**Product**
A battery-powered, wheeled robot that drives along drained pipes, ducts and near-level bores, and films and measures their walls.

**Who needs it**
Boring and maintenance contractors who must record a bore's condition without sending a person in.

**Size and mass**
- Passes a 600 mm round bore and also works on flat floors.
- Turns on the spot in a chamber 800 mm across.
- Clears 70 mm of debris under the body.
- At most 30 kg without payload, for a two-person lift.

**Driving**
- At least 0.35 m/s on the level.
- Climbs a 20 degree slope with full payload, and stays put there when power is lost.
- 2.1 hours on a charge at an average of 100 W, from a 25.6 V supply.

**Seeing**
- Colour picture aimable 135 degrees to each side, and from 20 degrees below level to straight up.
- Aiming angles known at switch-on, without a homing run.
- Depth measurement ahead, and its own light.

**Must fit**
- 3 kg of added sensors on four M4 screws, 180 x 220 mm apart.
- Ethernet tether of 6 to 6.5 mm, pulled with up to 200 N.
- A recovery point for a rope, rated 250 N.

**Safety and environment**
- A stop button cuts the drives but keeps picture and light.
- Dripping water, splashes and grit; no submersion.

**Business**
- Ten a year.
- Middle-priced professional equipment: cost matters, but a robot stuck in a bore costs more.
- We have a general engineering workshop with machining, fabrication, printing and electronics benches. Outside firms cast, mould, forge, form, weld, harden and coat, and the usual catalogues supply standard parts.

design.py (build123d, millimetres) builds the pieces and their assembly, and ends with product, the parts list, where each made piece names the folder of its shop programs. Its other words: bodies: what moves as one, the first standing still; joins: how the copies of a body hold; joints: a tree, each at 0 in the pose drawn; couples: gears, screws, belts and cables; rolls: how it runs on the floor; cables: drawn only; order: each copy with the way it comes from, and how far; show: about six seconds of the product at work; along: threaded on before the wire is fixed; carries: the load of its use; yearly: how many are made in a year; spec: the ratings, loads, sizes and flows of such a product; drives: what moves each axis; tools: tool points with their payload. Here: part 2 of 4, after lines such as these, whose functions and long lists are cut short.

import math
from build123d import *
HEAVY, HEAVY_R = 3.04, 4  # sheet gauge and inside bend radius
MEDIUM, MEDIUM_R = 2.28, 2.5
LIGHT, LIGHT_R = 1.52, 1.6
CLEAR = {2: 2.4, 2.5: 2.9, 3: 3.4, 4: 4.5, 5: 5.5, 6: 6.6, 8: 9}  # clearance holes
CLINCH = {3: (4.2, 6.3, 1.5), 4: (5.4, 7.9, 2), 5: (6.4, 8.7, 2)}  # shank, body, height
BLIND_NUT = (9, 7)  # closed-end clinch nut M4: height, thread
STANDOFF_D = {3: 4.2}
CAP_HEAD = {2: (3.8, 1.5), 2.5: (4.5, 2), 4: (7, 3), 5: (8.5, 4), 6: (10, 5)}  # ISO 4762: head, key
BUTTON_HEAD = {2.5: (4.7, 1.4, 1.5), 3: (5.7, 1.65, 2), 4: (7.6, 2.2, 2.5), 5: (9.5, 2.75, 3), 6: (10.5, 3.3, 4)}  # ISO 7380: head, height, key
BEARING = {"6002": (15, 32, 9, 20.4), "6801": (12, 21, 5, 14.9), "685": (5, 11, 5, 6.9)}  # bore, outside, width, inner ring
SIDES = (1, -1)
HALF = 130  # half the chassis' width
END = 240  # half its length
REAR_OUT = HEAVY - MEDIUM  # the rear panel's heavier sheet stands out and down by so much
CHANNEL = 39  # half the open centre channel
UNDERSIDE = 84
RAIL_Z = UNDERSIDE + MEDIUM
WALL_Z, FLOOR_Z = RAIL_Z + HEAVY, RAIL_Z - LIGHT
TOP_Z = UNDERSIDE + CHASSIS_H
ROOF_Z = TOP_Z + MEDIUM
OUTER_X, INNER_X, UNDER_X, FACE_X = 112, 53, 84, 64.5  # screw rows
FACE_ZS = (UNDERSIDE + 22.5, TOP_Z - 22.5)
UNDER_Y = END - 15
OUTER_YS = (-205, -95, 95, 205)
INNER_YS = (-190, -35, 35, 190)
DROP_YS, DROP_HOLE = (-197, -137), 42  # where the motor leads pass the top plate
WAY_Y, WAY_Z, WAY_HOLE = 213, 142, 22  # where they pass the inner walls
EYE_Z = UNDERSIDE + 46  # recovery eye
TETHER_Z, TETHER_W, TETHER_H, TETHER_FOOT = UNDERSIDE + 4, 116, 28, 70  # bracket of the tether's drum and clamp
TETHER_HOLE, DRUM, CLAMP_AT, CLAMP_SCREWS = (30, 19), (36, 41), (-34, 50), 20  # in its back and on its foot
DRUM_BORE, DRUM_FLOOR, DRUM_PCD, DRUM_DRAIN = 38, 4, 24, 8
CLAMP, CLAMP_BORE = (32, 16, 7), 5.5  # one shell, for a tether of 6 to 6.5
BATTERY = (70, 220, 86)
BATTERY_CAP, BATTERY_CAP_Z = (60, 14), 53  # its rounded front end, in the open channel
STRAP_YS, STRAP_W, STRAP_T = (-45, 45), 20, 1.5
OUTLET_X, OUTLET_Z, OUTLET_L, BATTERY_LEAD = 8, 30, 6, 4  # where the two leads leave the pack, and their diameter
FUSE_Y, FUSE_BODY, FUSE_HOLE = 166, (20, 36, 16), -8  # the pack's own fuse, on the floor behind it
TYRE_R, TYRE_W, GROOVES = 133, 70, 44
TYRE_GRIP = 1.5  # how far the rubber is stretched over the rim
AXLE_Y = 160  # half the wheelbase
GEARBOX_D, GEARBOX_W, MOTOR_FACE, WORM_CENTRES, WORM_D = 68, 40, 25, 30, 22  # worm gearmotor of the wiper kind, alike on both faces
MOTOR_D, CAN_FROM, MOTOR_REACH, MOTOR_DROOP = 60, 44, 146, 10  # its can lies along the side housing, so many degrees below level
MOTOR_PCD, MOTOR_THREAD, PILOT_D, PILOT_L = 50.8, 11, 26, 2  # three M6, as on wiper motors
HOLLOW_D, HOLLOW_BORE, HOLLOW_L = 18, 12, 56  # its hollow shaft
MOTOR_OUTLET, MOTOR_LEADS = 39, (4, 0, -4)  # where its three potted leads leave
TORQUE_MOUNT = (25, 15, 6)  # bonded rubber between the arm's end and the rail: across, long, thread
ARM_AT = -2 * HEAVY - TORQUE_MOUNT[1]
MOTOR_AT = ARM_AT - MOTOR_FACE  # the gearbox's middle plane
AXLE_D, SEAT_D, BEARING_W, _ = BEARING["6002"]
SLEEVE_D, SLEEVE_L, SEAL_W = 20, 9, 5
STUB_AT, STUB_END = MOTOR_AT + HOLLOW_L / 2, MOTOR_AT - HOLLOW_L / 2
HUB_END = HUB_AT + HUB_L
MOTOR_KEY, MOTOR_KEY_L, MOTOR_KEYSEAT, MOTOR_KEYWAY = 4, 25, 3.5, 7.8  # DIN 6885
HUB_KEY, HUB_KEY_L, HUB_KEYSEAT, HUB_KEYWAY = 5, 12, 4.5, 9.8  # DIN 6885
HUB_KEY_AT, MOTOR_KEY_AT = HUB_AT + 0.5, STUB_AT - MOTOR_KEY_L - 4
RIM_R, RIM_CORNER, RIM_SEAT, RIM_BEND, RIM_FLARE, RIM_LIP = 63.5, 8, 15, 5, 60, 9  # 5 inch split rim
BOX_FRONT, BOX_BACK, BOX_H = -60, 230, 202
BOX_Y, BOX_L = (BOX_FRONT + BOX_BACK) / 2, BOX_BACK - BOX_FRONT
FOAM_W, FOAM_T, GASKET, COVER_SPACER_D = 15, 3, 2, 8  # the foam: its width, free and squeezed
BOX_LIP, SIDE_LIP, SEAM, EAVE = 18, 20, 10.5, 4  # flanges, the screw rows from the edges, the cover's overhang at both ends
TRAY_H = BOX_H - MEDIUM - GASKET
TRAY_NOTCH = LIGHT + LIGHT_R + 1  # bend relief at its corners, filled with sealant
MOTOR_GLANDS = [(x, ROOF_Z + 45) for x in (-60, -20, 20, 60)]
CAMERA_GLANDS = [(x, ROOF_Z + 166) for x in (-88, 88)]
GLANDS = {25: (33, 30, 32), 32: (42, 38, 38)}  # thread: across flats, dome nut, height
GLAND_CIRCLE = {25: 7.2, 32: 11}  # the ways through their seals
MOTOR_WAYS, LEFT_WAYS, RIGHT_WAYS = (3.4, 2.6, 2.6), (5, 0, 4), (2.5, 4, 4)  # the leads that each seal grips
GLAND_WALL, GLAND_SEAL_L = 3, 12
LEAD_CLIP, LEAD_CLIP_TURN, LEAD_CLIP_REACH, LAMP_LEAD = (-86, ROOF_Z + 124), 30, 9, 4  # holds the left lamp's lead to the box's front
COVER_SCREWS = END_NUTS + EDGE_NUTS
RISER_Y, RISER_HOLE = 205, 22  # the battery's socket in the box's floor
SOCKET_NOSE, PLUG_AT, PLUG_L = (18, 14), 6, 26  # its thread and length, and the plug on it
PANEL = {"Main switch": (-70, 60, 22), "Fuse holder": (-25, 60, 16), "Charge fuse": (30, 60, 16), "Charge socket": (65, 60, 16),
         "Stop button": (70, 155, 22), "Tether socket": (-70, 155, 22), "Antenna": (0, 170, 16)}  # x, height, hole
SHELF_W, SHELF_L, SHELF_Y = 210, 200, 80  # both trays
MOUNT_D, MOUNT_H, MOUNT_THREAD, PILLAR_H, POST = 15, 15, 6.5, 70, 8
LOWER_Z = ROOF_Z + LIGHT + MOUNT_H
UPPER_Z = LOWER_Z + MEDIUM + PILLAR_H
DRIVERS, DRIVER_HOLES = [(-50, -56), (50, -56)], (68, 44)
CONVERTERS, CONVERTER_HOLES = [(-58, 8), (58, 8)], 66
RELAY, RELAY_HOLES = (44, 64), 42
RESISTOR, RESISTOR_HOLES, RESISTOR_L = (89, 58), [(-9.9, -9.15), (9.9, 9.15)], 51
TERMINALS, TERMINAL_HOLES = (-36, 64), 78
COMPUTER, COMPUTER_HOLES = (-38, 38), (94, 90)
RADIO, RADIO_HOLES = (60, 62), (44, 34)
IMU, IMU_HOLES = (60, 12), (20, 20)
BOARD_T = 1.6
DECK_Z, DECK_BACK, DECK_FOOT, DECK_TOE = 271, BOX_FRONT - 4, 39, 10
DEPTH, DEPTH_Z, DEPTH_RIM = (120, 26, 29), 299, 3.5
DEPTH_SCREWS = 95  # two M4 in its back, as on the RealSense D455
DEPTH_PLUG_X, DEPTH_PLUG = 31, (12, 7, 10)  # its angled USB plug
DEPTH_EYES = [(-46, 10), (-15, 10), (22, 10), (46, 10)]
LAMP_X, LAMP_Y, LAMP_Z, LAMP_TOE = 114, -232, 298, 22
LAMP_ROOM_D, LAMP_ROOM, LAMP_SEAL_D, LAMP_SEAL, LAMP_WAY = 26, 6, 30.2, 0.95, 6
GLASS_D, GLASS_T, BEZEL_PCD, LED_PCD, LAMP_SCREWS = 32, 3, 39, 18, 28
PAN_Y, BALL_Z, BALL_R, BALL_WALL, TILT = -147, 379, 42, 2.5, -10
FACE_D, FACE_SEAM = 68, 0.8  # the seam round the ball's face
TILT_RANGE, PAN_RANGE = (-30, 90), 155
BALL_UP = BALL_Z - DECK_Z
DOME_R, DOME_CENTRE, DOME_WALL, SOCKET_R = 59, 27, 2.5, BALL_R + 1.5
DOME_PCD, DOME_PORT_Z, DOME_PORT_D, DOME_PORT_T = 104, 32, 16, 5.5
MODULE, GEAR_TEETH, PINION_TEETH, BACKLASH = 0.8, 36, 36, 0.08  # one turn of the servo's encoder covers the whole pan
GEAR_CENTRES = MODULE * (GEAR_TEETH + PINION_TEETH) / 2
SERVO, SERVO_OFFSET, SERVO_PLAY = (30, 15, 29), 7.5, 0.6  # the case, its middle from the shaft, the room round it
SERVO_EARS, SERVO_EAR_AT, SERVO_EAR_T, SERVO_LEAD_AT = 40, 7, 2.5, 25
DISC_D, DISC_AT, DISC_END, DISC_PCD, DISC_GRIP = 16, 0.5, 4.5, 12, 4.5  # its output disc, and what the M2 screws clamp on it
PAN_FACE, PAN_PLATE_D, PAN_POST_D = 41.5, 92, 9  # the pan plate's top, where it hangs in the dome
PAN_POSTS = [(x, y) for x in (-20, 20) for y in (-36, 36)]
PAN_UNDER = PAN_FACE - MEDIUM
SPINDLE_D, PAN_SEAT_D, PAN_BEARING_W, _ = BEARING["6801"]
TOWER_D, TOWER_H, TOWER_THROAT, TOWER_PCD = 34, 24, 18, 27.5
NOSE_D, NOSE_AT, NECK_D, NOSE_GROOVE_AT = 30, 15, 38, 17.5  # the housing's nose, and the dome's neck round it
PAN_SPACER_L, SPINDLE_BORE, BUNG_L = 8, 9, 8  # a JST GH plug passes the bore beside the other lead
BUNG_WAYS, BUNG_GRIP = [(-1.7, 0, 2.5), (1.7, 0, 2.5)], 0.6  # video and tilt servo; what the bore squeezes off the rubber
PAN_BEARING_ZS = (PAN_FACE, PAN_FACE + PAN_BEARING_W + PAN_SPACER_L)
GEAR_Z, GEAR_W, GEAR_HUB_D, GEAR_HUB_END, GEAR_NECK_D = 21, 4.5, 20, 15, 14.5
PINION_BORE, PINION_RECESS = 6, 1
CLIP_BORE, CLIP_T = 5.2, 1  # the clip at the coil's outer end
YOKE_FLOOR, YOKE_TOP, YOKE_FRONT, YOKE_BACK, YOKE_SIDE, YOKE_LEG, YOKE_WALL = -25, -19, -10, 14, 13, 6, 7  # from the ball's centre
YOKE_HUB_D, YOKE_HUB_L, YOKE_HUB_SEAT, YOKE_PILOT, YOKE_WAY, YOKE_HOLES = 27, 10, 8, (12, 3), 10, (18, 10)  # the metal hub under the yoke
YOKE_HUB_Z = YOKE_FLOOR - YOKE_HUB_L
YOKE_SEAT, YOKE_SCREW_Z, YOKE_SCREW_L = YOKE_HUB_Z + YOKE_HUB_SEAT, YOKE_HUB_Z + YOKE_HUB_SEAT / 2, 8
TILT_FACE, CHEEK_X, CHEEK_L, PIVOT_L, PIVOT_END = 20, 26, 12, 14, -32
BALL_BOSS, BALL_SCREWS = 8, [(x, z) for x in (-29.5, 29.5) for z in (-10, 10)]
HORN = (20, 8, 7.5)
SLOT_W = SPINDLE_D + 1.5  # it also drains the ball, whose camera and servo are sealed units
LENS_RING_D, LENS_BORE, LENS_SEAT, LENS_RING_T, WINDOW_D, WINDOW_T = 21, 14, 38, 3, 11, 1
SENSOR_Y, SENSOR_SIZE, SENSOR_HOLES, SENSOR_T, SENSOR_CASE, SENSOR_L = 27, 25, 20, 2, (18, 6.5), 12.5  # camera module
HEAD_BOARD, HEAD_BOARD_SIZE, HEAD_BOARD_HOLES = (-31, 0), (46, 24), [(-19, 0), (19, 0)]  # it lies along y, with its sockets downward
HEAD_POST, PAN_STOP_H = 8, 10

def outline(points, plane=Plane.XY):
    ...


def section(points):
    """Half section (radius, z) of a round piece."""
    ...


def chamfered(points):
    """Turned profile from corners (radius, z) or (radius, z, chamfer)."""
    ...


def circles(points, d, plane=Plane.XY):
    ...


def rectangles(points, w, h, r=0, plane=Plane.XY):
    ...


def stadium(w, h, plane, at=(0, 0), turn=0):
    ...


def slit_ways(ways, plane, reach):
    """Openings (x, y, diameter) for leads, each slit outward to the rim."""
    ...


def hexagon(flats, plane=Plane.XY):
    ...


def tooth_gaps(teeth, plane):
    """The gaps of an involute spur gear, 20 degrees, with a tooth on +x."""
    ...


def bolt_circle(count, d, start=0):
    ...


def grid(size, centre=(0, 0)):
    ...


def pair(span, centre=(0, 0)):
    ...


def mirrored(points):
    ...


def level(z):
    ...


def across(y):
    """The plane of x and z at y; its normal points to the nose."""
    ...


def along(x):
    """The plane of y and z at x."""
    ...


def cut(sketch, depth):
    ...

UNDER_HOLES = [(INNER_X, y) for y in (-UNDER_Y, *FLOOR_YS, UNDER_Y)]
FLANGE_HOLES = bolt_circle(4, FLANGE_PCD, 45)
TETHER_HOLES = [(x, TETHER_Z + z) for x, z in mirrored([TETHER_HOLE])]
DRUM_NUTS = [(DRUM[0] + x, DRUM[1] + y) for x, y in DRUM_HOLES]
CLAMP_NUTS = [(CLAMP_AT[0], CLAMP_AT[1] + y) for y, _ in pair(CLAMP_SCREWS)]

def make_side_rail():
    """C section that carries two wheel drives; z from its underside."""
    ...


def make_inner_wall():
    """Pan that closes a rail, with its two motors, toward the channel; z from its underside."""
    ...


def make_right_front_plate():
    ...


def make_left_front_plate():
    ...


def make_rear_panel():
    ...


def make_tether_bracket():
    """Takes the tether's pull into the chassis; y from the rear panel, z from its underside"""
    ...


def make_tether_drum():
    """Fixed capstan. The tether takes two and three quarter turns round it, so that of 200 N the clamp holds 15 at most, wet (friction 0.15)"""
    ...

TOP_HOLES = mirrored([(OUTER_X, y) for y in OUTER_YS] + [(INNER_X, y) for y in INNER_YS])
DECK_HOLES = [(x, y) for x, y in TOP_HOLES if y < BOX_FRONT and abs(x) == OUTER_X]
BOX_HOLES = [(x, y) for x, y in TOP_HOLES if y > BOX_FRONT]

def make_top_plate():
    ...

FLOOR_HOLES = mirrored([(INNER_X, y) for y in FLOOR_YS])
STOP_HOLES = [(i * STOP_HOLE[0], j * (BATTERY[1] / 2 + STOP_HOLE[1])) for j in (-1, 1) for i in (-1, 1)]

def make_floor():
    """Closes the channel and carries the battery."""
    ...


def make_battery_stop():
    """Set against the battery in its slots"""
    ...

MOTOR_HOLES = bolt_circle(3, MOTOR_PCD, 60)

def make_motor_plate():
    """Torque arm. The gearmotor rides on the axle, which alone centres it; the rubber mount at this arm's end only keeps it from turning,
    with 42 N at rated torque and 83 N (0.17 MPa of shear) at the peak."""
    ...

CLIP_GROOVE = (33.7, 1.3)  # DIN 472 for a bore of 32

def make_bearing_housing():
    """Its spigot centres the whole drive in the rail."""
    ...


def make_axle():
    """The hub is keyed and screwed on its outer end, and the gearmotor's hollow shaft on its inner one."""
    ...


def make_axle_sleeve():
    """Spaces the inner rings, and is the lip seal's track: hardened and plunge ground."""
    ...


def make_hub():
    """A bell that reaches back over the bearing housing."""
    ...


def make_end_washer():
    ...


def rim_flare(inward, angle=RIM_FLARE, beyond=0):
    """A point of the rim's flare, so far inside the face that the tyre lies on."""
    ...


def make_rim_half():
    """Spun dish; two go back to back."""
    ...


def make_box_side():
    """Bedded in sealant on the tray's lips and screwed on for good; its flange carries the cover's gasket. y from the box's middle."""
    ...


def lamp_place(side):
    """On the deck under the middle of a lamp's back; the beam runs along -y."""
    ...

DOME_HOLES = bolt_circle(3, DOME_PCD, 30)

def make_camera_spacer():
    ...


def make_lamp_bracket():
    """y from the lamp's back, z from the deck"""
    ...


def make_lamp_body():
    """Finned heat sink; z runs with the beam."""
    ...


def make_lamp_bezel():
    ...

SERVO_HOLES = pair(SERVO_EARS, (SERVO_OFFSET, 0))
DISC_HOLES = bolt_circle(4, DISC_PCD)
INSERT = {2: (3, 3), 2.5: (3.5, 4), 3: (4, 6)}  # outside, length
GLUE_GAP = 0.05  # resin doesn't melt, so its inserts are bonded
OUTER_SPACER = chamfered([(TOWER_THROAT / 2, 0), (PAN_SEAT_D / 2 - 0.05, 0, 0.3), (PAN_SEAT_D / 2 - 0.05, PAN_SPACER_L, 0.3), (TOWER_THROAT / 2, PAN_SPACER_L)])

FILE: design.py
PAN_SPACER = chamfered([(SPINDLE_D / 2 + 0.05, 0, 0.3), (GEAR_NECK_D / 2, 0), (TOWER_THROAT / 2 - 0.3, 1.5), (TOWER_THROAT / 2 - 0.3, PAN_SPACER_L - 1.5),
                        (GEAR_NECK_D / 2, PAN_SPACER_L), (SPINDLE_D / 2 + 0.05, PAN_SPACER_L, 0.3)])


def make_outer_spacer():
    """Between the outer rings"""
    with BuildPart() as spacer:
        revolve(section(OUTER_SPACER), Axis.Z)
    return spacer.part


def make_pan_spacer():
    """Between the inner rings; its belly centres it in the outer spacer until the spindle is in"""
    with BuildPart() as spacer:
        revolve(section(PAN_SPACER), Axis.Z)
    return spacer.part


GEAR_L, GEAR_TIP, GEAR_SCREW = PAN_BEARING_ZS[0] - GEAR_Z, MODULE * (GEAR_TEETH / 2 + 1), DOME_PORT_Z - GEAR_Z
PAN_GEAR = chamfered([(SPINDLE_D / 2 + 0.01, 0), (GEAR_TIP, 0), (GEAR_TIP, GEAR_W), (GEAR_HUB_D / 2, GEAR_W), (GEAR_HUB_D / 2, GEAR_HUB_END, 0.3),
                      (GEAR_NECK_D / 2, GEAR_HUB_END), (GEAR_NECK_D / 2, GEAR_L), (SPINDLE_D / 2 + 0.01, GEAR_L, 0.3)])


def make_pan_gear():
    """Its neck holds the lower bearing's inner ring; a key reaches its set screw through the dome's cable port"""
    with BuildPart() as gear:
        revolve(section(PAN_GEAR), Axis.Z)
        cut(circles([(0, GEAR_SCREW)], 4, across(0)), -GEAR_HUB_D / 2)
        cut(tooth_gaps(GEAR_TEETH, Plane.XY), GEAR_W)
    return gear.part


PINION_TIP, PINION_L = MODULE * (PINION_TEETH / 2 + 1), PINION_RECESS + DISC_GRIP
PAN_PINION = chamfered([(DISC_D / 2 + 0.03, 0, 0.3), (PINION_TIP, 0), (PINION_TIP, PINION_L), (PINION_BORE / 2, PINION_L), (PINION_BORE / 2, PINION_RECESS), (DISC_D / 2 + 0.03, PINION_RECESS)])


def make_pan_pinion():
    """Centred and screwed on the servo's output disc"""
    with BuildPart() as pinion:
        revolve(section(PAN_PINION), Axis.Z)
        cut(circles(DISC_HOLES, CLEAR[2]), PINION_L)
        cut(tooth_gaps(PINION_TEETH, Plane.XY), PINION_L)
    return pinion.part


def dome_room(wall):
    """The dome's body, less the ball's socket and the scoop under the lens, so far inside its outer face."""
    r, socket = DOME_R - wall, SOCKET_R + wall
    with BuildPart() as body:
        with BuildSketch(Plane.XZ):
            with BuildLine():
                Polyline((0, DOME_CENTRE + r), (0, MEDIUM), (r, MEDIUM), (r, DOME_CENTRE))
                RadiusArc((r, DOME_CENTRE), (0, DOME_CENTRE + r), -r)
            make_face()
        revolve(axis=Axis.Z)
        with BuildSketch(Plane((0, 0, BALL_UP), x_dir=(0, 1, 0), z_dir=(1, 0, 0))):
            with BuildLine():
                Polyline((0, socket), (-DOME_R, socket), (-DOME_R, 0), (socket, 0))
                RadiusArc((socket, 0), (0, socket), -socket)
            make_face()
        revolve(axis=Axis((0, 0, BALL_UP), (0, 1, 0)), mode=Mode.SUBTRACT)
    return body.part


def make_dome():
    """z from the deck."""
    outside, inside, within = dome_room(0), dome_room(DOME_WALL), dome_room(1)
    neck, bore = PAN_FACE + NOSE_AT + 0.5, NOSE_D / 2 + 0.1
    with BuildPart() as dome:
        add(outside)
        add(inside, mode=Mode.SUBTRACT)
        extrude(circles(DOME_HOLES, 10, level(MEDIUM)), amount=12)
        cut(circles(DOME_HOLES, INSERT[3][0] + GLUE_GAP, level(MEDIUM)), 9)
        with BuildPart():  # the pan plate's posts and the neck round the housing's nose
            extrude(circles(PAN_POSTS, PAN_POST_D, level(PAN_FACE)), amount=DOME_R)
            extrude(circles([(0, 0)], NECK_D, level(neck)), amount=DOME_R)
            add(within, mode=Mode.INTERSECT)
        cut(circles(PAN_POSTS, INSERT[3][0] + GLUE_GAP, level(PAN_FACE)), 9)
        revolve(section([(0, neck), (bore + 0.7, neck), (bore, neck + 1.5), (bore, BALL_UP), (0, BALL_UP)]), Axis.Z, mode=Mode.SUBTRACT)
        port = across(DOME_R + 0.5)  # flat seat for the grommet
        extrude(circles([(0, DOME_PORT_Z)], DOME_PORT_D + 8, port), amount=DOME_PORT_T)
        cut(circles([(0, DOME_PORT_Z)], DOME_PORT_D, port), DOME_PORT_T)
    return dome.part


PIVOT_D, PIVOT_SEAT, PIVOT_W, _ = BEARING["685"]
YOKE_LEFT, YOKE_RIGHT = 2 - CHEEK_X, TILT_FACE - SERVO_EAR_AT - SERVO_EAR_T


def make_yoke():
    """Carries the tilt servo and the ball's pivot. Four brass inserts in its foot bear on the hub, so no plastic is clamped; origin at the ball's centre"""
    left, right, high = YOKE_LEFT + YOKE_LEG, YOKE_RIGHT - YOKE_WALL, SERVO[1] / 2
    front, back, foot = SERVO_HOLES[0][0] - 4, SERVO_HOLES[1][0] + 4, YOKE_TOP - YOKE_FLOOR
    with BuildPart() as yoke:
        extrude(outline([(YOKE_LEFT + foot, YOKE_FLOOR), (YOKE_SIDE, YOKE_FLOOR), (YOKE_SIDE, YOKE_TOP), (left + 3, YOKE_TOP), (left, YOKE_TOP + 3),
                         (left, 7), (YOKE_LEFT, 7), (YOKE_LEFT, YOKE_TOP)], across(YOKE_BACK)), amount=YOKE_BACK - YOKE_FRONT)
        extrude(outline([(YOKE_FRONT, YOKE_FLOOR), (YOKE_BACK, YOKE_FLOOR), (back, YOKE_FLOOR + back - YOKE_BACK - 4), (back, high), (front, high), (front, -high),
                         (YOKE_FRONT, front - YOKE_FRONT - high)], along(right)), amount=YOKE_WALL)
        cut(rectangles([(SERVO_OFFSET, 0)], SERVO[0] + SERVO_PLAY, SERVO[1] + SERVO_PLAY, plane=along(right)), YOKE_WALL)
        cut(circles(SERVO_HOLES, 2.3, along(right)), YOKE_WALL)
        extrude(circles([(0, 0)], 6.8, along(YOKE_LEFT)), amount=PIVOT_END + PIVOT_W - YOKE_LEFT)
        cut(circles([(0, 0)], PIVOT_D - 0.03, along(PIVOT_END)), PIVOT_L)
        cut(circles([(0, 0)], YOKE_PILOT[0] + 0.3, level(YOKE_FLOOR)), YOKE_PILOT[1] + 0.5)
        cut(circles([(0, 0)], YOKE_WAY, level(YOKE_FLOOR)), -YOKE_FLOOR)
        cut(circles(grid(YOKE_HOLES), INSERT[3][0], level(YOKE_FLOOR)), INSERT[3][1] + 1.5)
    return yoke.part


YOKE_HUB = chamfered([
    (SPINDLE_D / 2 + 0.005, 0, 0.4), (YOKE_HUB_D / 2, 0, 0.3), (YOKE_HUB_D / 2, YOKE_HUB_L, 0.3), (YOKE_PILOT[0] / 2, YOKE_HUB_L),
    (YOKE_PILOT[0] / 2, YOKE_HUB_L + YOKE_PILOT[1], 0.3), (YOKE_WAY / 2, YOKE_HUB_L + YOKE_PILOT[1], 0.3), (YOKE_WAY / 2, YOKE_HUB_SEAT), (SPINDLE_D / 2 + 0.005, YOKE_HUB_SEAT)])


def make_yoke_hub():
    """Sits on the spindle's end. One set screw bears on the flat and a second across it, both in threads of the metal; z from its underside"""
    screws = YOKE_SCREW_Z - YOKE_HUB_Z
    with BuildPart() as hub:
        revolve(section(YOKE_HUB), Axis.Z)
        cut(circles(grid(YOKE_HOLES), CLEAR[3]), YOKE_HUB_L)
        cut(circles([(0, screws)], 3, across(0)), -YOKE_HUB_D / 2)
        cut(circles([(0, screws)], 3, along(0)), YOKE_HUB_D / 2)
    return hub.part


HORN_HOLES = pair(DISC_PCD)


def make_tilt_horn():
    """Screwed on the servo's output disc and shut in the ball"""
    with BuildPart() as horn:
        extrude(rectangles([(0, 0)], *HORN[:2], 1), amount=HORN[2])
        with Locations(level(HORN[2])), Locations(*HORN_HOLES):
            CounterBoreHole(CLEAR[2] / 2, 2.2, HORN[2] - DISC_GRIP)
    return horn.part


def slot_sweep():
    """The room that the spindle takes as the ball tilts."""
    ends, reach = (TILT_RANGE[0] - 0.5, TILT_RANGE[1] + 0.5), BALL_R + 1
    ray = lambda a, r: (r * math.sin(math.radians(a)), -r * math.cos(math.radians(a)))
    with BuildPart() as sweep:
        extrude(outline([(0, 0), ray(ends[0], 2 * reach), ray(sum(ends) / 2, 2 * reach), ray(ends[1], 2 * reach)], along(0)), amount=SLOT_W / 2, both=True)
        for a in ends:
            extrude(circles([(0, 0)], SLOT_W, Plane((0, 0, 0), x_dir=(1, 0, 0), z_dir=(0, *ray(a, 1)))), amount=reach)
    return sweep.part


def ball_half(way):
    """Half shell toward y = way, with two cheeks that clamp the tilt horn and the pivot's bearing."""
    slot, seam = slot_sweep(), across(0)
    with BuildPart() as half:
        Sphere(BALL_R, rotation=(90, 0, 0))
        Sphere(BALL_R - BALL_WALL, rotation=(90, 0, 0), mode=Mode.SUBTRACT)
        split(bisect_by=seam, keep=Keep.BOTTOM if way > 0 else Keep.TOP)
        with BuildPart():
            extrude(rectangles(mirrored([((CHEEK_X + BALL_R) / 2, 0)]), BALL_R - CHEEK_X, 20, plane=seam), amount=-way * CHEEK_L)
            extrude(circles(BALL_SCREWS, BALL_BOSS, seam), amount=-way * BALL_R)
            extrude(rectangles([(math.copysign(BALL_R, x), z) for x, z in BALL_SCREWS], 2 * (BALL_R - BALL_SCREWS[-1][0]), BALL_BOSS, plane=seam), amount=-way * BALL_R)
            Sphere(BALL_R - 1, rotation=(90, 0, 0), mode=Mode.INTERSECT)
            cut(rectangles([(0, 0)], 2 * CHEEK_X, 2 * BALL_R, plane=seam), -way * BALL_R)
        add(slot, mode=Mode.SUBTRACT)
        cut(rectangles([(0, 0)], HORN[0], HORN[1] + 0.2, plane=along(TILT_FACE + DISC_END)), HORN[2] + 0.5)
        cut(circles([(0, 0)], PIVOT_SEAT, along(PIVOT_END)), PIVOT_W)
        cut(circles([(0, 0)], PIVOT_SEAT - 2, along(PIVOT_END - 1)), -CHEEK_X - PIVOT_END + 1)
    return half.part


def seam_ring(outer, high):
    """The tongue round the seam, or its groove; it stops at the cheeks and at the slot."""
    with BuildPart() as ring:
        extrude(circles([(0, 0)], 2 * outer, across(0)), amount=-high)
        cut(circles([(0, 0)], 2 * (BALL_R - BALL_WALL) - (high - 2) * 4, across(0)), -high)
        cut(rectangles([(0, 0)], 2 * BALL_R, 36 - (high - 2) * 4, plane=across(0)), -high)
        cut(rectangles([(0, -BALL_R)], SLOT_W + 2 - (high - 2) * 4, BALL_R, plane=across(0)), -high)
    return ring.part


def make_ball_front():
    half, tongue = ball_half(-1), seam_ring(BALL_R - 1.4, 2)
    with BuildPart() as front:
        add(half)
        add(tongue)
        with BuildPart():
            extrude(circles([(0, 0)], BALL_R + 2, across(4 - LENS_SEAT)), amount=BALL_R)
            extrude(circles(grid((SENSOR_HOLES, SENSOR_HOLES)), 5.6, across(-SENSOR_Y)), amount=BALL_R)
            Sphere(BALL_R - 1, mode=Mode.INTERSECT)
        revolve(circles([(FACE_D / 2, -math.sqrt(BALL_R ** 2 - FACE_D ** 2 / 4))], FACE_SEAM), Axis.Y, mode=Mode.SUBTRACT)
        cut(circles([(0, 0)], LENS_RING_D + 0.1, across(-LENS_SEAT)), BALL_R)
        cut(circles([(0, 0)], LENS_BORE + 0.8, across(-SENSOR_Y)), BALL_R)
        cut(circles(grid((SENSOR_HOLES, SENSOR_HOLES)), INSERT[2][0] + GLUE_GAP, across(-SENSOR_Y)), 5)
        cut(circles(BALL_SCREWS, INSERT[2.5][0] + GLUE_GAP, across(0)), 6)
    return front.part


def make_ball_back():
    half, groove = ball_half(1), seam_ring(BALL_R - 1.2, 2.2)
    with BuildPart() as back:
        add(half)
        add(groove, mode=Mode.SUBTRACT)
        cut(circles(BALL_SCREWS, CLEAR[2.5], across(0)), -8)
        cut(circles(BALL_SCREWS, 5.2, across(8)), -BALL_R)
    return back.part


LENS_RING = chamfered([(LENS_BORE / 2, 0, 0.3), (LENS_RING_D / 2, 0), (LENS_RING_D / 2, LENS_RING_T, 0.4), (LENS_BORE / 2, LENS_RING_T, 1.2)])


def make_lens_ring():
    with BuildPart() as ring:
        revolve(section(LENS_RING), Axis.Z)
    return ring.part


def make_head_board():
    """The sockets of both servos and the camera"""
    with BuildPart() as board:
        extrude(rectangles([(0, 0)], *HEAD_BOARD_SIZE, 5), amount=BOARD_T)
        cut(circles(HEAD_BOARD_HOLES, 3.2), BOARD_T)
    return board.part


# ================================================================ bought: fasteners and bearings
def shank(d, length):
    return [(0, -length), (0.38 * d, -length), (d / 2, 0.12 * d - length), (d / 2, 0)]


def make_cap_screw(d, length):
    head, key = CAP_HEAD[d]
    with BuildPart() as screw:
        revolve(section([*shank(d, length), (head / 2, 0), (head / 2, 0.9 * d), (head / 2 - 0.1 * d, d), (0, d)]), Axis.Z)
        cut(hexagon(key, level(d)), -0.55 * d)
    return screw.part


def make_button_screw(d, length):
    head, high, key = BUTTON_HEAD[d]
    with BuildPart() as screw:
        with BuildSketch(Plane.XZ):
            with BuildLine():
                Polyline((0.2 * head, high), (0, high), *shank(d, length), (head / 2, 0), (head / 2, 0.15 * high))
                RadiusArc((head / 2, 0.15 * high), (0.2 * head, high), -0.55 * head)
            make_face()
        revolve(axis=Axis.Z)
        cut(hexagon(key, level(high)), -0.7 * high)
    return screw.part


def make_countersunk_screw(d, length, key):
    with BuildPart() as screw:
        revolve(section([*shank(d, length)[:3], (d / 2, -0.62 * d), (1.12 * d, 0), (0, 0)]), Axis.Z)
        cut(hexagon(key), -0.4 * d)
    return screw.part


def make_set_screw(d, length):
    with BuildPart() as screw:
        revolve(section([*shank(d, length), (0, 0)]), Axis.Z)
        cut(hexagon(d / 2), -d / 2)
    return screw.part


def make_tapping_screw(length):
    with BuildPart() as screw:
        revolve(section([(0, -length), (0.3, -length), (1.45, 2.3 - length), (1.45, 0), (2.75, 0), (2.75, 1.4), (1.8, 2.4), (0, 2.4)]), Axis.Z)
        for size in ((2.8, 0.6), (0.6, 2.8)):
            cut(rectangles([(0, 0)], *size, plane=level(2.4)), -1.3)
    return screw.part


def make_ring(bore, outside, length, start=0):
    """Washer, standoff, insert, seal track or disc."""
    with BuildPart() as ring:
        extrude(circles([(0, 0)], outside, level(start)), amount=length)
        if bore:
            cut(circles([(0, 0)], bore, level(start)), length)
    return ring.part


def make_pin(d, length):
    with BuildPart() as pin:
        revolve(section(chamfered([(0, 0), (d / 2, 0, d / 10), (d / 2, length, d / 10), (0, length)])), Axis.Z)
    return pin.part


def make_clinch_nut(d):
    neck, body, high = CLINCH[d]
    with BuildPart() as nut:
        revolve(section([(d / 2, -0.9), (neck / 2, -0.9), (neck / 2, 0), (body / 2, 0), (body / 2, high), (d / 2, high)]), Axis.Z)
    return nut.part


def make_blind_nut():
    """Clinch nut M4 with a closed end."""
    (neck, body, _), (high, deep) = CLINCH[4], BLIND_NUT
    with BuildPart() as nut:
        revolve(section([(2, -0.9), (neck / 2, -0.9), (neck / 2, 0), (body / 2, 0), (body / 2, high), (0, high), (0, deep), (2, deep)]), Axis.Z)
    return nut.part


def make_nut(d, flats, high, collar=0):
    with BuildPart() as nut:
        extrude(hexagon(flats), amount=high)
        if collar:
            extrude(circles([(0, 0)], 0.94 * flats, level(high)), amount=collar)
        cut(circles([(0, 0)], d), high + collar)
    return nut.part


def make_inner_ring(size):
    bore, _, width, ring = BEARING[size]
    return make_ring(bore, ring, width)


def make_outer_ring(size):
    """With balls and seals."""
    _, outside, width, ring = BEARING[size]
    seal, rim = ring / 2 + 0.1, 0.42 * outside
    with BuildPart() as outer:
        revolve(section([(seal, 0.3), (rim, 0.3), (rim, 0), (outside / 2, 0), (outside / 2, width), (rim, width), (rim, width - 0.3), (seal, width - 0.3)]), Axis.Z)
    return outer.part


def make_circlip(groove, wide, thick):
    with BuildPart() as clip:
        with BuildSketch():
            Circle(groove / 2)
            Circle(groove / 2 - wide, mode=Mode.SUBTRACT)
            with Locations((groove / 2, 0)):
                Rectangle(groove / 2, groove / 5, mode=Mode.SUBTRACT)
        extrude(amount=thick)
    return clip.part


def make_lip_seal(shaft, seat, wide):
    """Its open side, at z = 0, faces the wet."""
    lip, out, wall = shaft / 2, seat / 2, 0.3 * wide
    with BuildPart() as seal:
        revolve(section([(lip + 0.8, 0.5), (lip, 1.5), (lip, 2), (lip + 1, wide), (out, wide), (out, 0), (out - wall, 0), (out - wall, wide - wall),
                         (lip + 2, wide - wall), (lip + 2, 0.5)]), Axis.Z)
    return seal.part


def make_key(size, length):
    """DIN 6885 A, lying along z on x = 0."""
    with BuildPart() as key:
        with BuildSketch(Plane.YZ):
            with Locations((0, length / 2)):
                SlotOverall(length, size, rotation=90)
        extrude(amount=size)
    return key.part


def make_o_ring(bore, cord):
    with BuildPart() as ring:
        Torus((bore + cord) / 2, cord / 2)
    return ring.part


def make_grommet(hole, wall, ways, lip=2.5):
    """The wall lies from z = 0 to wall; ways: x, y and diameter of its openings."""
    with BuildPart() as grommet:
        revolve(section(chamfered([(0, -2), (hole / 2 + lip, -2, 1), (hole / 2 + lip, 0), (hole / 2, 0), (hole / 2, wall), (hole / 2 + lip, wall),
                                   (hole / 2 + lip, wall + 2, 1), (0, wall + 2)])), Axis.Z)
        if len(ways) > 1:
            cut(slit_ways(ways, level(-2), hole), wall + 4)
        else:
            cut(circles([(0, 0)], ways[0][2], level(-2)), wall + 4)
            chamfer(grommet.edges().filter_by(GeomType.CIRCLE).group_by(SortBy.RADIUS)[0], 0.6)
    return grommet.part


def make_slit_seal(d, length, ways):
    with BuildPart() as seal:
        extrude(circles([(0, 0)], d), amount=length)
        cut(slit_ways(ways, Plane.XY, d), length)
    return seal.part


def make_tether_clamp():
    """One shell; z from the face where the two meet. The groove's ends are flared."""
    (w, long, high), r = CLAMP, CLAMP_BORE / 2
    with BuildPart() as shell:
        extrude(rectangles([(0, 0)], w, long, 3), amount=high)
        revolve(outline([(0, -long / 2), (r + 2, -long / 2), (r, 3 - long / 2), (r, long / 2 - 3), (r + 2, long / 2), (0, long / 2)]), Axis.Y, mode=Mode.SUBTRACT)
        cut(circles(pair(CLAMP_SCREWS), CLEAR[4]), high)
    return shell.part


def make_clip(bore, reach, d, axis):
    """P-clip for a screw of d; origin on that screw, at the face that it lies on. The loop's middle lies at z = axis."""
    with BuildPart() as clip:
        extrude(rectangles([(0, (reach - d - 1) / 2)], 2 * d, reach + d + 1), amount=-CLIP_T)
        extrude(circles([(reach, axis)], bore + 2 * CLIP_T, along(-d)), amount=2 * d)
        cut(circles([(reach, axis)], bore, along(-d)), 2 * d)
        cut(circles([(0, 0)], d + 0.2), -CLIP_T)
    return clip.part


def make_eye_bolt():
    with BuildPart() as eye:
        revolve(section([*shank(8, 13), (10, 0), (10, 3), (7, 7), (0, 7)]), Axis.Z)
        with Locations((0, 0, 18)):
            Torus(14, 4, rotation=(0, 90, 0))
    return eye.part


def make_rubber_mount(across_d, long, deep, d):
    """Rubber bonded to a tapped steel plate at each end."""
    r, bore = across_d / 2, d / 2
    with BuildPart() as mount:
        revolve(section(chamfered([(0, deep), (bore, deep), (bore, 0), (r, 0, 0.5), (r, long, 0.5), (bore, long), (bore, long - deep), (0, long - deep)])), Axis.Z)
    return mount.part

def make_pillar(d, flats, length):
    with BuildPart() as pillar:
        extrude(hexagon(flats), amount=length)
        extrude(circles([(0, 0)], d), amount=-d - 3)
        cut(circles([(0, 0)], d, level(length)), -9)
    return pillar.part


# ================================================================ bought: tyres and motors
def make_tyre():
    """Lug tread: a centre rib, and hooked cross grooves that run out over both shoulders."""
    flip = lambda p: (p[0], -p[1])
    seat, flare, lip = rim_flare(TYRE_GRIP, 0), rim_flare(TYRE_GRIP), rim_flare(TYRE_GRIP, beyond=RIM_LIP)
    wall, edge = (TYRE_R - 17, TYRE_W / 2 - 2), (TYRE_R - 6.5, TYRE_W / 2 - 8)
    with BuildPart() as groove:
        extrude(outline([(0.5, 4), (4.5, 5), (2.2, 11), (3.5, 36), (-3.5, 36), (-2, 10)], along(TYRE_R - 20)), amount=22)
        extrude(section([(TYRE_R - 3.5, 0), (TYRE_R - 6, 16), (TYRE_R - 11, 27), (TYRE_R - 18, 37), (TYRE_R + 3, 37), (TYRE_R + 3, 0)]), amount=5, both=True, mode=Mode.INTERSECT)
    with BuildPart() as tyre:
        with BuildSketch(Plane.XZ):
            with BuildLine():
                Line(seat, flip(seat))
                for side, turn in ((lambda p: p, 1), (flip, -1)):
                    RadiusArc(side(seat), side(flare), turn * (RIM_BEND + TYRE_GRIP))
                    Line(side(flare), side(lip))
                    ThreePointArc(side(lip), side((TYRE_R - 30, TYRE_W / 2)), side(wall))
                    RadiusArc(side(wall), side(edge), turn * 18)
                ThreePointArc(edge, (TYRE_R, 0), flip(edge))
            make_face()
        revolve(axis=Axis.Z)
        with PolarLocations(0, GROOVES, start_angle=180 / GROOVES):
            add([groove.part, groove.part.rotate(Axis.X, 180)], mode=Mode.SUBTRACT, clean=False)
    return tyre.part


def make_gearmotor():
    """Gear case with the Hall sensors, and the motor's can along +x; z from the middle plane, on the hollow shaft's axis."""
    r, worm, nose, tail = MOTOR_D / 2, WORM_D / 2, 2 - GEARBOX_D / 2, MOTOR_REACH - 8
    can = chamfered([(nose, 0), (nose, worm, 2), (CAN_FROM - 14, worm), (CAN_FROM - 6, r), (CAN_FROM, r), (CAN_FROM, r - 1), (CAN_FROM + 1, r - 1), (CAN_FROM + 1, r),
                     (tail, r, 5), (tail, worm), (MOTOR_REACH, worm, 2), (MOTOR_REACH, 0)])
    with BuildPart() as motor:
        extrude(circles([(0, 0)], GEARBOX_D), amount=GEARBOX_W / 2, both=True)
        chamfer(motor.edges().filter_by(GeomType.CIRCLE), 1.5)
        revolve(outline([(x, WORM_CENTRES + y) for x, y in can]), Axis((0, WORM_CENTRES, 0), (1, 0, 0)))
        extrude(circles([(0, 0)], PILOT_D + 8), amount=MOTOR_FACE, both=True)
        extrude(circles(MOTOR_HOLES, 12), amount=MOTOR_FACE, both=True)
        extrude(circles([(0, 0)], PILOT_D), amount=MOTOR_FACE + PILOT_L, both=True)
        extrude(stadium(16, 8, along(4 - GEARBOX_D / 2)), amount=GEARBOX_D / 2 - MOTOR_OUTLET - 4)
        cut(circles([(0, 0)], HOLLOW_D + 0.1, level(-HOLLOW_L / 2)), HOLLOW_L)
        for face in SIDES:
            cut(circles(MOTOR_HOLES, 6, level(face * MOTOR_FACE)), -face * MOTOR_THREAD)
    return motor.part


def make_gearmotor_shaft():
    with BuildPart() as shaft:
        revolve(section(chamfered([(HOLLOW_BORE / 2, -HOLLOW_L / 2, 0.5), (HOLLOW_D / 2, -HOLLOW_L / 2), (HOLLOW_D / 2, HOLLOW_L / 2), (HOLLOW_BORE / 2, HOLLOW_L / 2, 0.5)])), Axis.Z)
        cut(rectangles([(MOTOR_KEYWAY / 2, 0)], MOTOR_KEYWAY, MOTOR_KEY, plane=level(-HOLLOW_L / 2)), HOLLOW_L)
    return shaft.part


def make_servo():
    """Origin on the shaft, at the case's top; the case lies toward +x."""
    long, wide, high = SERVO
    with BuildPart() as servo:
        extrude(rectangles([(SERVO_OFFSET, 0)], long, wide, 1.5), amount=-high)
        extrude(rectangles([(SERVO_OFFSET, 0)], SERVO_EARS + 6, wide - 4, 2, level(-SERVO_EAR_AT)), amount=-SERVO_EAR_T)
        cut(circles(SERVO_HOLES, 3.2, level(-SERVO_EAR_AT)), -SERVO_EAR_T)
        cut(circles([(0, 0)], 6.1), -8)
    return servo.part


def make_servo_output():
    with BuildPart() as output:
        revolve(section(chamfered([(0, -7.9), (3, -7.9), (3, DISC_AT), (DISC_D / 2, DISC_AT), (DISC_D / 2, DISC_END, 0.3), (0, DISC_END)])), Axis.Z)
        cut(circles(DISC_HOLES, 2, level(DISC_AT)), DISC_END)
    return output.part


# ================================================================ bought: cameras and lights
DEPTH_GLASS = (DEPTH[0] - 2 * DEPTH_RIM, DEPTH[2] - 2 * DEPTH_RIM)


def make_depth_camera():
    """z runs forward from its back."""
    w, deep, h = DEPTH
    with BuildPart() as body:
        extrude(stadium(w, h, Plane.XY), amount=deep)
        fillet(body.edges().group_by(Axis.Z)[0], 3)
        fillet(body.edges().group_by(Axis.Z)[-1], 1.5)
        cut(stadium(*DEPTH_GLASS, level(deep)), -2.5)
        cut(circles(pair(DEPTH_SCREWS), 4), 7)
        extrude(rectangles([(DEPTH_PLUG_X, 0)], *DEPTH_PLUG[:2], 2), amount=-DEPTH_PLUG[2])
    return body.part


def make_depth_camera_face():
    with BuildPart() as face:
        extrude(stadium(*DEPTH_GLASS, Plane.XY), amount=2)
        for x, d in DEPTH_EYES:
            cut(circles([(x, 0)], d), 2)
    return face.part


def make_depth_camera_lens():
    r = DEPTH_EYES[0][1] / 2
    with BuildPart() as lens:
        with BuildSketch(Plane.XZ):
            with BuildLine():
                Polyline((0, 1.8), (0, 0), (r, 0), (r, 1.6), (r - 1, 1.6), (r - 2, 1))
                RadiusArc((r - 2, 1), (0, 1.8), -6.1)
            make_face()
        revolve(axis=Axis.Z)
    return lens.part


def make_camera_module():
    """Sealed case with a square flange and a lens barrel; z runs forward from the flange's front."""
    r, back, barrel = SENSOR_CASE[0] / 2, -SENSOR_CASE[1], LENS_BORE / 2 - 0.2
    with BuildPart() as module:
        extrude(rectangles([(0, 0)], SENSOR_SIZE, SENSOR_SIZE, 2), amount=-SENSOR_T)
        revolve(section(chamfered([(0, back), (r, back, 0.5), (r, 4, 1), (barrel, 4), (barrel, SENSOR_L, 0.3), (0, SENSOR_L)])), Axis.Z)
        cut(circles([(0, 0)], WINDOW_D, level(SENSOR_L)), -WINDOW_T)
        cut(circles(grid((SENSOR_HOLES, SENSOR_HOLES)), 2.2), -SENSOR_T)
    return module.part


def make_led_module():
    with BuildPart() as module:
        extrude(circles([(0, 0)], LAMP_ROOM_D - 1), amount=BOARD_T)
        leds = [p for p in bolt_circle(8, LED_PCD - 1) if abs(p[1]) > 1]
        extrude(rectangles(leds, 3.5, 3.5, plane=level(BOARD_T)), amount=0.8)
        extrude(circles(leds, 3, level(BOARD_T)), amount=2)
        cut(circles(pair(LED_PCD), CLEAR[2.5]), BOARD_T)
        cut(circles([(0, 0)], 5), BOARD_T)
    return module.part


# ================================================================ bought: electrics
def gland_ways(size):
    return bolt_circle(3, GLAND_CIRCLE[size], 90)


def make_gland(size):
    """Without its seal, the bore lets a plug through; the thread points to -z."""
    flats, dome, high = GLANDS[size]
    with BuildPart() as gland:
        revolve(section(chamfered([(0, -10), (size / 2, -10, 1), (size / 2, 10), (dome / 2, 10), (dome / 2, high, 4), (0, high)])), Axis.Z)
        extrude(hexagon(flats), amount=6)
        extrude(hexagon(flats, level(10)), amount=high - 19)
        cut(circles([(0, 0)], size - 2 * GLAND_WALL, level(-10)), high + 10)
    return gland.part


def make_gland_seal(size, leads):
    """A slit way for each lead."""
    return make_slit_seal(size - 2 * GLAND_WALL, GLAND_SEAL_L, [(*at, d + 0.1) for at, d in zip(gland_ways(size), leads) if d])


def make_lamp_gland():
    with BuildPart() as gland:
        revolve(section([(3, -8), (6, -8), (6, 5.5), (8.35, 5.5), (8.35, 16), (6, 22), (3, 22)]), Axis.Z)
        extrude(hexagon(15), amount=3.5)
        cut(circles([(0, 0)], 6), 3.5)
    return gland.part


PANEL_DEPTH = {22: 34, 16: 28}  # how far the panel parts reach into the box


def make_panel_part(d, front):
    """A threaded barrel for a hole of d, under the front's profile."""
    deep = PANEL_DEPTH[d]
    with BuildPart() as part:
        revolve(section(chamfered([(0, -deep), (d / 2 - 1.5, -deep, 0.5), (d / 2 - 1.5, -10), (d / 2, -10), (d / 2, 0), *front])), Axis.Z)
    return part.part


def make_main_switch():
    with BuildPart() as switch:
        add(make_panel_part(22, [(15, 0), (15, 6, 1), (11, 6), (11, 10, 1), (0, 10)]))
        extrude(rectangles([(0, 0)], 7, 26, 3, level(10)), amount=12)
    return switch.part


def make_battery():
    (cap_d, cap_l), front = BATTERY_CAP, -BATTERY[1] / 2
    with BuildPart() as battery:
        extrude(circles([(0, BATTERY_CAP_Z)], cap_d, across(front)), amount=cap_l)
        fillet(battery.edges().sort_by(Axis.Y)[0], cap_l - 1)
        extrude(rectangles([(0, BATTERY[2] / 2)], BATTERY[0], BATTERY[2], 4, across(0)), amount=BATTERY[1] / 2, both=True)
        extrude(circles(mirrored([(OUTLET_X, OUTLET_Z)]), 10, across(BATTERY[1] / 2)), amount=-OUTLET_L)
    return battery.part


def make_battery_fuse():
    """Sealed holder, with a tab beside it."""
    w, long, high = FUSE_BODY
    with BuildPart() as holder:
        extrude(rectangles([(OUTLET_X, 0)], w, long, 3), amount=high)
        extrude(rectangles([(FUSE_HOLE + 3, 0)], 18, 12, 3), amount=2)
        cut(circles([(FUSE_HOLE, 0)], CLEAR[4]), 2)
    return holder.part


def make_battery_socket():
    d, long = SOCKET_NOSE
    return make_panel_part(RISER_HOLE, [(14, 0), (14, 3), (d / 2, 3), (d / 2, long, 0.7), (0, long)])


def make_battery_plug():
    """z from the mouth of its coupling ring."""
    d, deep = SOCKET_NOSE[0], SOCKET_NOSE[1] - PLUG_AT
    with BuildPart() as plug:
        revolve(section(chamfered([(0, deep), (d / 2, deep), (d / 2, 0), (12, 0, 0.5), (12, 14, 1), (9, 14), (9, PLUG_L, 2), (0, PLUG_L)])), Axis.Z)
    return plug.part


def make_battery_strap():
    """z from the floor's underside."""
    w, h = BATTERY[0], BATTERY[2] + LIGHT
    with BuildPart() as strap:
        extrude(rectangles([(0, h / 2)], w + 2 * STRAP_T, h + 2 * STRAP_T, 1 + STRAP_T, across(0)), amount=STRAP_W / 2, both=True)
        extrude(rectangles([(0, h / 2)], w, h, 1, across(0)), amount=STRAP_W / 2, both=True, mode=Mode.SUBTRACT)
    return strap.part


def make_box_gasket():
    """Foam tape all round the box's top; it keeps drips out, but the robot is not made to be submerged."""
    w, long = 2 * (HALF - SEAM), BOX_L - 2 * SEAM
    with BuildPart() as gasket:
        extrude(rectangles([(0, BOX_Y)], w + FOAM_W, long + FOAM_W), amount=FOAM_T)
        cut(rectangles([(0, BOX_Y)], w - FOAM_W, long - FOAM_W), FOAM_T)
        cut(circles(COVER_SCREWS, COVER_SPACER_D), FOAM_T)
    return gasket.part


def make_corner_seal():
    with BuildPart() as bead:
        extrude(rectangles([(0, 0)], TRAY_NOTCH + LIGHT, TRAY_NOTCH), amount=BOX_LIP + 1)
    return bead.part


def make_unit(size, thick, holes, hole, blocks, fins=None):
    """A board or flange with its blocks (x, y, width, length, height); the first may be a heat sink with so many gaps."""
    with BuildPart() as unit:
        extrude(rectangles([(0, 0)], *size, 2), amount=thick)
        for x, y, w, l, h in blocks:
            extrude(rectangles([(x, y)], w, l), amount=h)
        if fins:
            x, y, w, l, h = blocks[0]
            cut(rectangles([(x + (k + 1) * w / (fins + 1) - w / 2, y) for k in range(fins)], 2.5, l, plane=level(h)), -0.5 * h)
        cut(circles(holes, hole), thick)
    return unit.part


def make_motor_driver():
    return make_unit((76, 52), BOARD_T, grid(DRIVER_HOLES), 3.2, [(0, 0, 50, 22, 18), (0, -20, 34, 8, 12), (-14, 20, 16, 8, 12), (14, 20, 15, 6, 9)], 8)


def make_converter():
    return make_unit((76, 44), 2, pair(CONVERTER_HOLES), CLEAR[4], [(0, 0, 54, 28, 22), (0, 18, 30, 8, 14), (0, -18, 30, 8, 14)], 8)


def make_relay():
    return make_unit((52, 28), 2, pair(RELAY_HOLES), CLEAR[4], [(0, 0, 28, 28, 24), (0, 0, 24, 24, 28)])


def make_brake_resistor():
    with BuildPart() as resistor:
        add(make_unit((28, 27.3), 2, RESISTOR_HOLES, 3.2, [(0, 0, 14, 27.3, 14.8)]))
        extrude(rectangles([(0, 7)], 1, 4, plane=across(0)), amount=RESISTOR_L / 2, both=True)
    return resistor.part


def make_terminal_block():
    """Minus bus, plus bus and a row of blade fuses."""
    return make_unit((88, 44), 2, pair(TERMINAL_HOLES), CLEAR[4], [(0, -7, 66, 10, 14), (0, 7, 66, 10, 14), *((x, 17, 5, 8, 24) for x in (-12, -4, 12))])


def make_computer():
    x, high = -6, 26
    with BuildPart() as computer:
        add(make_unit((102, 100), BOARD_T, grid(COMPUTER_HOLES), 3.2, [(x, 0, 64, 56, high), (0, -41, 80, 16, 16), (0, 41, 80, 16, 16), (38, 0, 18, 60, 5)], 11))
        extrude(rectangles([(x, 0)], 40, 40, 3, level(high)), amount=10)
        cut(circles([(x, 0)], 38, level(high)), 10)
        extrude(circles([(x, 0)], 20, level(high)), amount=10)
    return computer.part


def make_radio():
    return make_unit((52, 42), BOARD_T, grid(RADIO_HOLES), 3.2, [(0, 0, 30, 20, 5), (0, -16, 30, 8, 12), (0, 16, 8, 8, 8)])


def make_imu():
    return make_unit((27, 27), BOARD_T, grid(IMU_HOLES), 3.2, [(0, 0, 6, 6, 3), (0, -9, 12, 6, 8)])


# ================================================================ places
UP, DOWN, AHEAD, ASTERN = (0, 0, 1), (0, 0, -1), (0, -1, 0), (0, 1, 0)
CORNERS = [(side, end) for side in SIDES for end in (-1, 1)]  # front right, rear right, front left, rear left


def facing(point, way, x_dir=None):
    """A place whose z points that way."""
    return Location(Plane(point, x_dir=x_dir or ((0, 0, 1) if way[0] else (1, 0, 0)), z_dir=way))


def up(z):
    return Pos(0, 0, z)


FLIP = Rot(180, 0, 0)
HALVES = [Rot(0, 0, 0), Rot(0, 0, 180)]
DRIVES = [facing((side * HALF, end * AXLE_Y, TYRE_R), (side, 0, 0)) for side, end in CORNERS]
ARMS = [drive * up(ARM_AT) * Rot(0, 0, side * end * (90 + MOTOR_DROOP)) for drive, (side, end) in zip(DRIVES, CORNERS)]
MOTORS = [arm * up(-MOTOR_FACE) * Rot(180 * (side == end), 0, 0) for arm, (side, end) in zip(ARMS, CORNERS)]  # each with its worm on top
AXLE_ENDS = [up(HUB_END), up(STUB_END) * FLIP]
LAMP_FLOORS = [lamp_place(side) for side in (-1, 1)]
LAMPS = [floor * facing((0, 0, LAMP_Z - DECK_Z), AHEAD) for floor in LAMP_FLOORS]
DEPTH_CAMERA = facing((0, DEPTH[1] - END, DEPTH_Z), AHEAD)
LOWER, UPPER = Pos(0, SHELF_Y, LOWER_Z), Pos(0, SHELF_Y, UPPER_Z)
HEAD, YOKE = Pos(0, PAN_Y, DECK_Z), Pos(0, PAN_Y, BALL_Z)
BALL = YOKE * Rot(-TILT, 0, 0)
PAN_MOTOR = HEAD * facing((GEAR_CENTRES, 0, PAN_UNDER - SERVO_EAR_AT - SERVO_EAR_T), DOWN, AHEAD)
TILT_MOTOR = facing((TILT_FACE, 0, 0), (1, 0, 0), ASTERN)
PINION_TURN = Rot(0, 0, 180 / PINION_TEETH)
PINION = PAN_MOTOR * PINION_TURN * up(DISC_END - PINION_RECESS)
HEAD_SOCKETS = HEAD * facing((*HEAD_BOARD, PAN_FACE - HEAD_POST), DOWN, ASTERN)
CAMERA = BALL * facing((0, -SENSOR_Y, 0), AHEAD)
PIVOT = facing((PIVOT_END, 0, 0), (1, 0, 0))
PANELS = {name: facing((x, BOX_BACK, ROOF_Z + z), ASTERN) for name, (x, z, d) in PANEL.items()}
SMALL_GLANDS, LARGE_GLANDS = ([facing((x, BOX_FRONT, z), AHEAD) for x, z in glands] for glands in (MOTOR_GLANDS, CAMERA_GLANDS))
NOTCHES = [facing((side * (HALF - (TRAY_NOTCH + LIGHT) / 2), y, ROOF_Z + z), way)
           for y, way in ((BOX_FRONT, ASTERN), (BOX_BACK, AHEAD)) for side in SIDES for z in (TRAY_NOTCH / 2, TRAY_H - TRAY_NOTCH / 2)]
INSIDE = up(-LIGHT) * FLIP  # a nut behind a wall of the box
BOX_RIM, BOX_LID = up(ROOF_Z + TRAY_H), up(ROOF_Z + TRAY_H + GASKET)
RISER = facing((0, RISER_Y, ROOF_Z), DOWN)
TETHER = Pos(0, END + REAR_OUT, TETHER_Z)
CLAMP_SEAM = TETHER * Pos(*CLAMP_AT, HEAVY + CLAMP[2]) * Rot(0, 0, 90)
BOX_CLIP = facing((LEAD_CLIP[0], BOX_FRONT, LEAD_CLIP[1]), AHEAD) * Rot(0, 0, LEAD_CLIP_TURN) * Rot(0, 180, 0)
SEAL_AT = {size: up(high - GLAND_SEAL_L - 2) for size, (_, _, high) in GLANDS.items()}

if __name__ == "__main__":
    clinch = {d: make_clinch_nut(d) for d in CLINCH}
    cap = {size: make_cap_screw(*size) for size in ((2, 5), (2, 8), (2.5, 12), (4, 20), (5, 8), (5, 12), (6, 12))}
    button = {size: make_button_screw(*size) for size in ((2.5, 6), (2.5, 10), (3, 6), (3, 8), (3, 10), (3, 16), (4, 8), (4, 10), (5, 8), (5, 10), (5, 12), (6, 8), (6, 12))}
    rail, wall, stop, strap = make_side_rail(), make_inner_wall(), make_battery_stop(), make_battery_strap()
    motor, motor_shaft, motor_plate, housing, axle = make_gearmotor(), make_gearmotor_shaft(), make_motor_plate(), make_bearing_housing(), make_axle()
    sleeve, hub, end_washer, rim, tyre, seal = make_axle_sleeve(), make_hub(), make_end_washer(), make_rim_half(), make_tyre(), make_lip_seal(SLEEVE_D, SEAT_D, SEAL_W)
    torque_mount, yoke_screw = make_rubber_mount(*TORQUE_MOUNT, 6), make_set_screw(3, YOKE_SCREW_L)
    motor_key, hub_key, end_screw = make_key(MOTOR_KEY, MOTOR_KEY_L), make_key(HUB_KEY, HUB_KEY_L), make_countersunk_screw(6, 16, 4)
    inner, outer = ({size: make(size) for size in BEARING} for make in (make_inner_ring, make_outer_ring))
    circlip = make_circlip(CLIP_GROOVE[0], 3.2, 1.2)
    way_grommet, drop_grommet = make_grommet(WAY_HOLE, LIGHT, [(0, 0, WAY_HOLE - 6)]), make_grommet(DROP_HOLE, MEDIUM, [(0, 0, DROP_HOLE - 6)])
    gland, gland_seal, large_gland, clamp_shell = make_gland(25), make_gland_seal(25, MOTOR_WAYS), make_gland(32), make_tether_clamp()
    box_side, blind_nut, cover_spacer, corner_seal = make_box_side(), make_blind_nut(), make_ring(4.3, COVER_SPACER_D, GASKET), make_corner_seal()
    lock_nut = {d: make_nut(d, flats, high) for d, flats, high in ((16, 19, 3), (22, 26, 4), (25, 30, 6), (32, 39, 7))}
    mount, mount_stud, pillar = make_rubber_mount(MOUNT_D, MOUNT_H, MOUNT_THREAD, 4), make_ring(0, 4, 6), make_pillar(4, 7, PILLAR_H)
    post, head_post = make_ring(3, STANDOFF_D[3], POST), make_ring(3, STANDOFF_D[3], HEAD_POST)
    driver, converter, fuse_holder = make_motor_driver(), make_converter(), make_panel_part(16, [(10, 0), (10, 3), (7.5, 3), (7.5, 12, 1), (0, 12)])
    eye_lens, spacer, camera_stud, camera_nut = make_depth_camera_lens(), make_camera_spacer(), make_ring(0, 4, 22), make_nut(4, 7, 3.2, 1.8)
    lamp_bracket, lamp_body, bezel, leds, lamp_gland = make_lamp_bracket(), make_lamp_body(), make_lamp_bezel(), make_led_module(), make_lamp_gland()
    glass, o_ring = make_ring(0, GLASS_D, GLASS_T), make_o_ring(27, 1.5)
    servo, servo_output, tapping_screw = make_servo(), make_servo_output(), make_tapping_screw(9.5)
    bung = make_slit_seal(SPINDLE_BORE + BUNG_GRIP, BUNG_L, BUNG_WAYS)
    insert = {d: make_ring(d, outside, length, -length) for d, (outside, length) in INSERT.items()}

    assembly = Compound(children=[
        *[half * up(RAIL_Z) * rail for half in HALVES],  # Side rail
        *[half * Pos(UNDER_X, y, WALL_Z) * clinch[5] for half in HALVES for y in (-UNDER_Y, UNDER_Y)],  # Rail floor nut
        *[half * Pos(OUTER_X, y, TOP_Z - HEAVY) * FLIP * clinch[5] for half in HALVES for y in OUTER_YS],  # Rail top nut
        *[drive * Pos(x, y, -HEAVY) * FLIP * clinch[5] for drive in DRIVES for x, y in FLANGE_HOLES],  # Flange nut
        *[half * up(WALL_Z) * wall for half in HALVES],  # Inner wall
        *[half * Pos(x, y, WALL_Z + LIGHT) * clinch[5] for half in HALVES for x, y in UNDER_HOLES],  # Wall floor nut
        *[half * Pos(INNER_X, y, TOP_Z - LIGHT) * FLIP * clinch[5] for half in HALVES for y in INNER_YS],  # Wall top nut
        *[facing((side * FACE_X, end * (END - MEDIUM - LIGHT), z), (0, -end, 0)) * clinch[5] for side, end in CORNERS for z in FACE_ZS],  # Wall end nut
        *[facing((side * CHANNEL, end * WAY_Y, WAY_Z), (side, 0, 0)) * way_grommet for side, end in CORNERS],  # Motor grommet
        Pos(0, -END, UNDERSIDE) * make_right_front_plate(),  # Right front plate-1
        Pos(0, -END, UNDERSIDE) * make_left_front_plate(),  # Left front plate-1
        HALVES[1] * Pos(0, -END, UNDERSIDE) * make_rear_panel(),  # Rear panel-1
        *[facing((side * FACE_X, end * END + REAR_OUT * (end > 0), z), (0, end, 0)) * cap[5, 8] for side, end in CORNERS for z in FACE_ZS],  # Face screw
        *[facing((side * x, end * UNDER_Y, UNDERSIDE - REAR_OUT * (end > 0)), DOWN) * button[5, 10] for side, end in CORNERS for x in (INNER_X, UNDER_X)],  # Lip screw
        facing((0, END + REAR_OUT, EYE_Z), ASTERN) * make_eye_bolt(),  # Recovery eye-1
        facing((0, END - MEDIUM, EYE_Z), AHEAD) * make_nut(8, 13, 6.8, 2.4),  # Eye nut-1
        *[facing((x, END - MEDIUM, z), AHEAD) * clinch[5] for x, z in TETHER_HOLES],  # Tether nut
        TETHER * make_tether_bracket(),  # Tether bracket-1
        *[facing((x, END + REAR_OUT + HEAVY, z), ASTERN) * button[5, 10] for x, z in TETHER_HOLES],  # Tether screw
        *[TETHER * Pos(x, y) * FLIP * clinch[5] for x, y in DRUM_NUTS],  # Drum nut
        TETHER * Pos(*DRUM, HEAVY) * make_tether_drum(),  # Tether drum-1
        *[TETHER * Pos(x, y, HEAVY + DRUM_FLOOR) * button[5, 10] for x, y in DRUM_NUTS],  # Drum screw
        *[TETHER * Pos(x, y) * FLIP * clinch[4] for x, y in CLAMP_NUTS],  # Clamp nut
        *[CLAMP_SEAM * Rot(turn, 0, 0) * clamp_shell for turn in (180, 0)],  # Tether clamp
        *[CLAMP_SEAM * Pos(x, y, CLAMP[2]) * cap[4, 20] for x, y in pair(CLAMP_SCREWS)],  # Clamp screw
        up(TOP_Z) * make_top_plate(),  # Top plate-1
        *[Pos(x, y, ROOF_Z) * button[5, 8] for x, y in TOP_HOLES if (x, y) not in DECK_HOLES + BOX_HOLES],  # Top screw
        *[Pos(0, y, TOP_Z) * drop_grommet for y in DROP_YS],  # Lead grommet
        up(FLOOR_Z) * make_floor(),  # Floor-1
        *[facing((x, y, FLOOR_Z), DOWN) * button[5, 10] for x, y in FLOOR_HOLES],  # Floor screw
        *[facing((x, y, FLOOR_Z), DOWN) * clinch[4] for x, y in STOP_HOLES],  # Stop nut
        *[half * Pos(0, BATTERY[1] / 2, RAIL_Z) * stop for half in HALVES],  # Battery stop
        *[Pos(x, y, RAIL_Z + MEDIUM) * button[4, 8] for x, y in STOP_HOLES],  # Stop screw
        up(RAIL_Z) * make_battery(),  # Battery-1
        *[Pos(0, y, FLOOR_Z) * strap for y in STRAP_YS],  # Battery strap
        facing((FUSE_HOLE, FUSE_Y, FLOOR_Z), DOWN) * clinch[4],  # Fuse nut-1
        Pos(0, FUSE_Y, RAIL_Z) * make_battery_fuse(),  # Battery fuse-1
        Pos(FUSE_HOLE, FUSE_Y, RAIL_Z + 2) * button[4, 8],  # Fuse screw-1
        RISER * up(PLUG_AT) * make_battery_plug(),  # Battery plug-1

        *[place * motor for place in MOTORS],  # Gearmotor
        *[drive * up(MOTOR_AT) * motor_shaft for drive in DRIVES],  # Gearmotor shaft
        *[drive * Pos(MOTOR_KEYSEAT, 0, MOTOR_KEY_AT) * motor_key for drive in DRIVES],  # Motor key
        *[arm * motor_plate for arm in ARMS],  # Motor plate
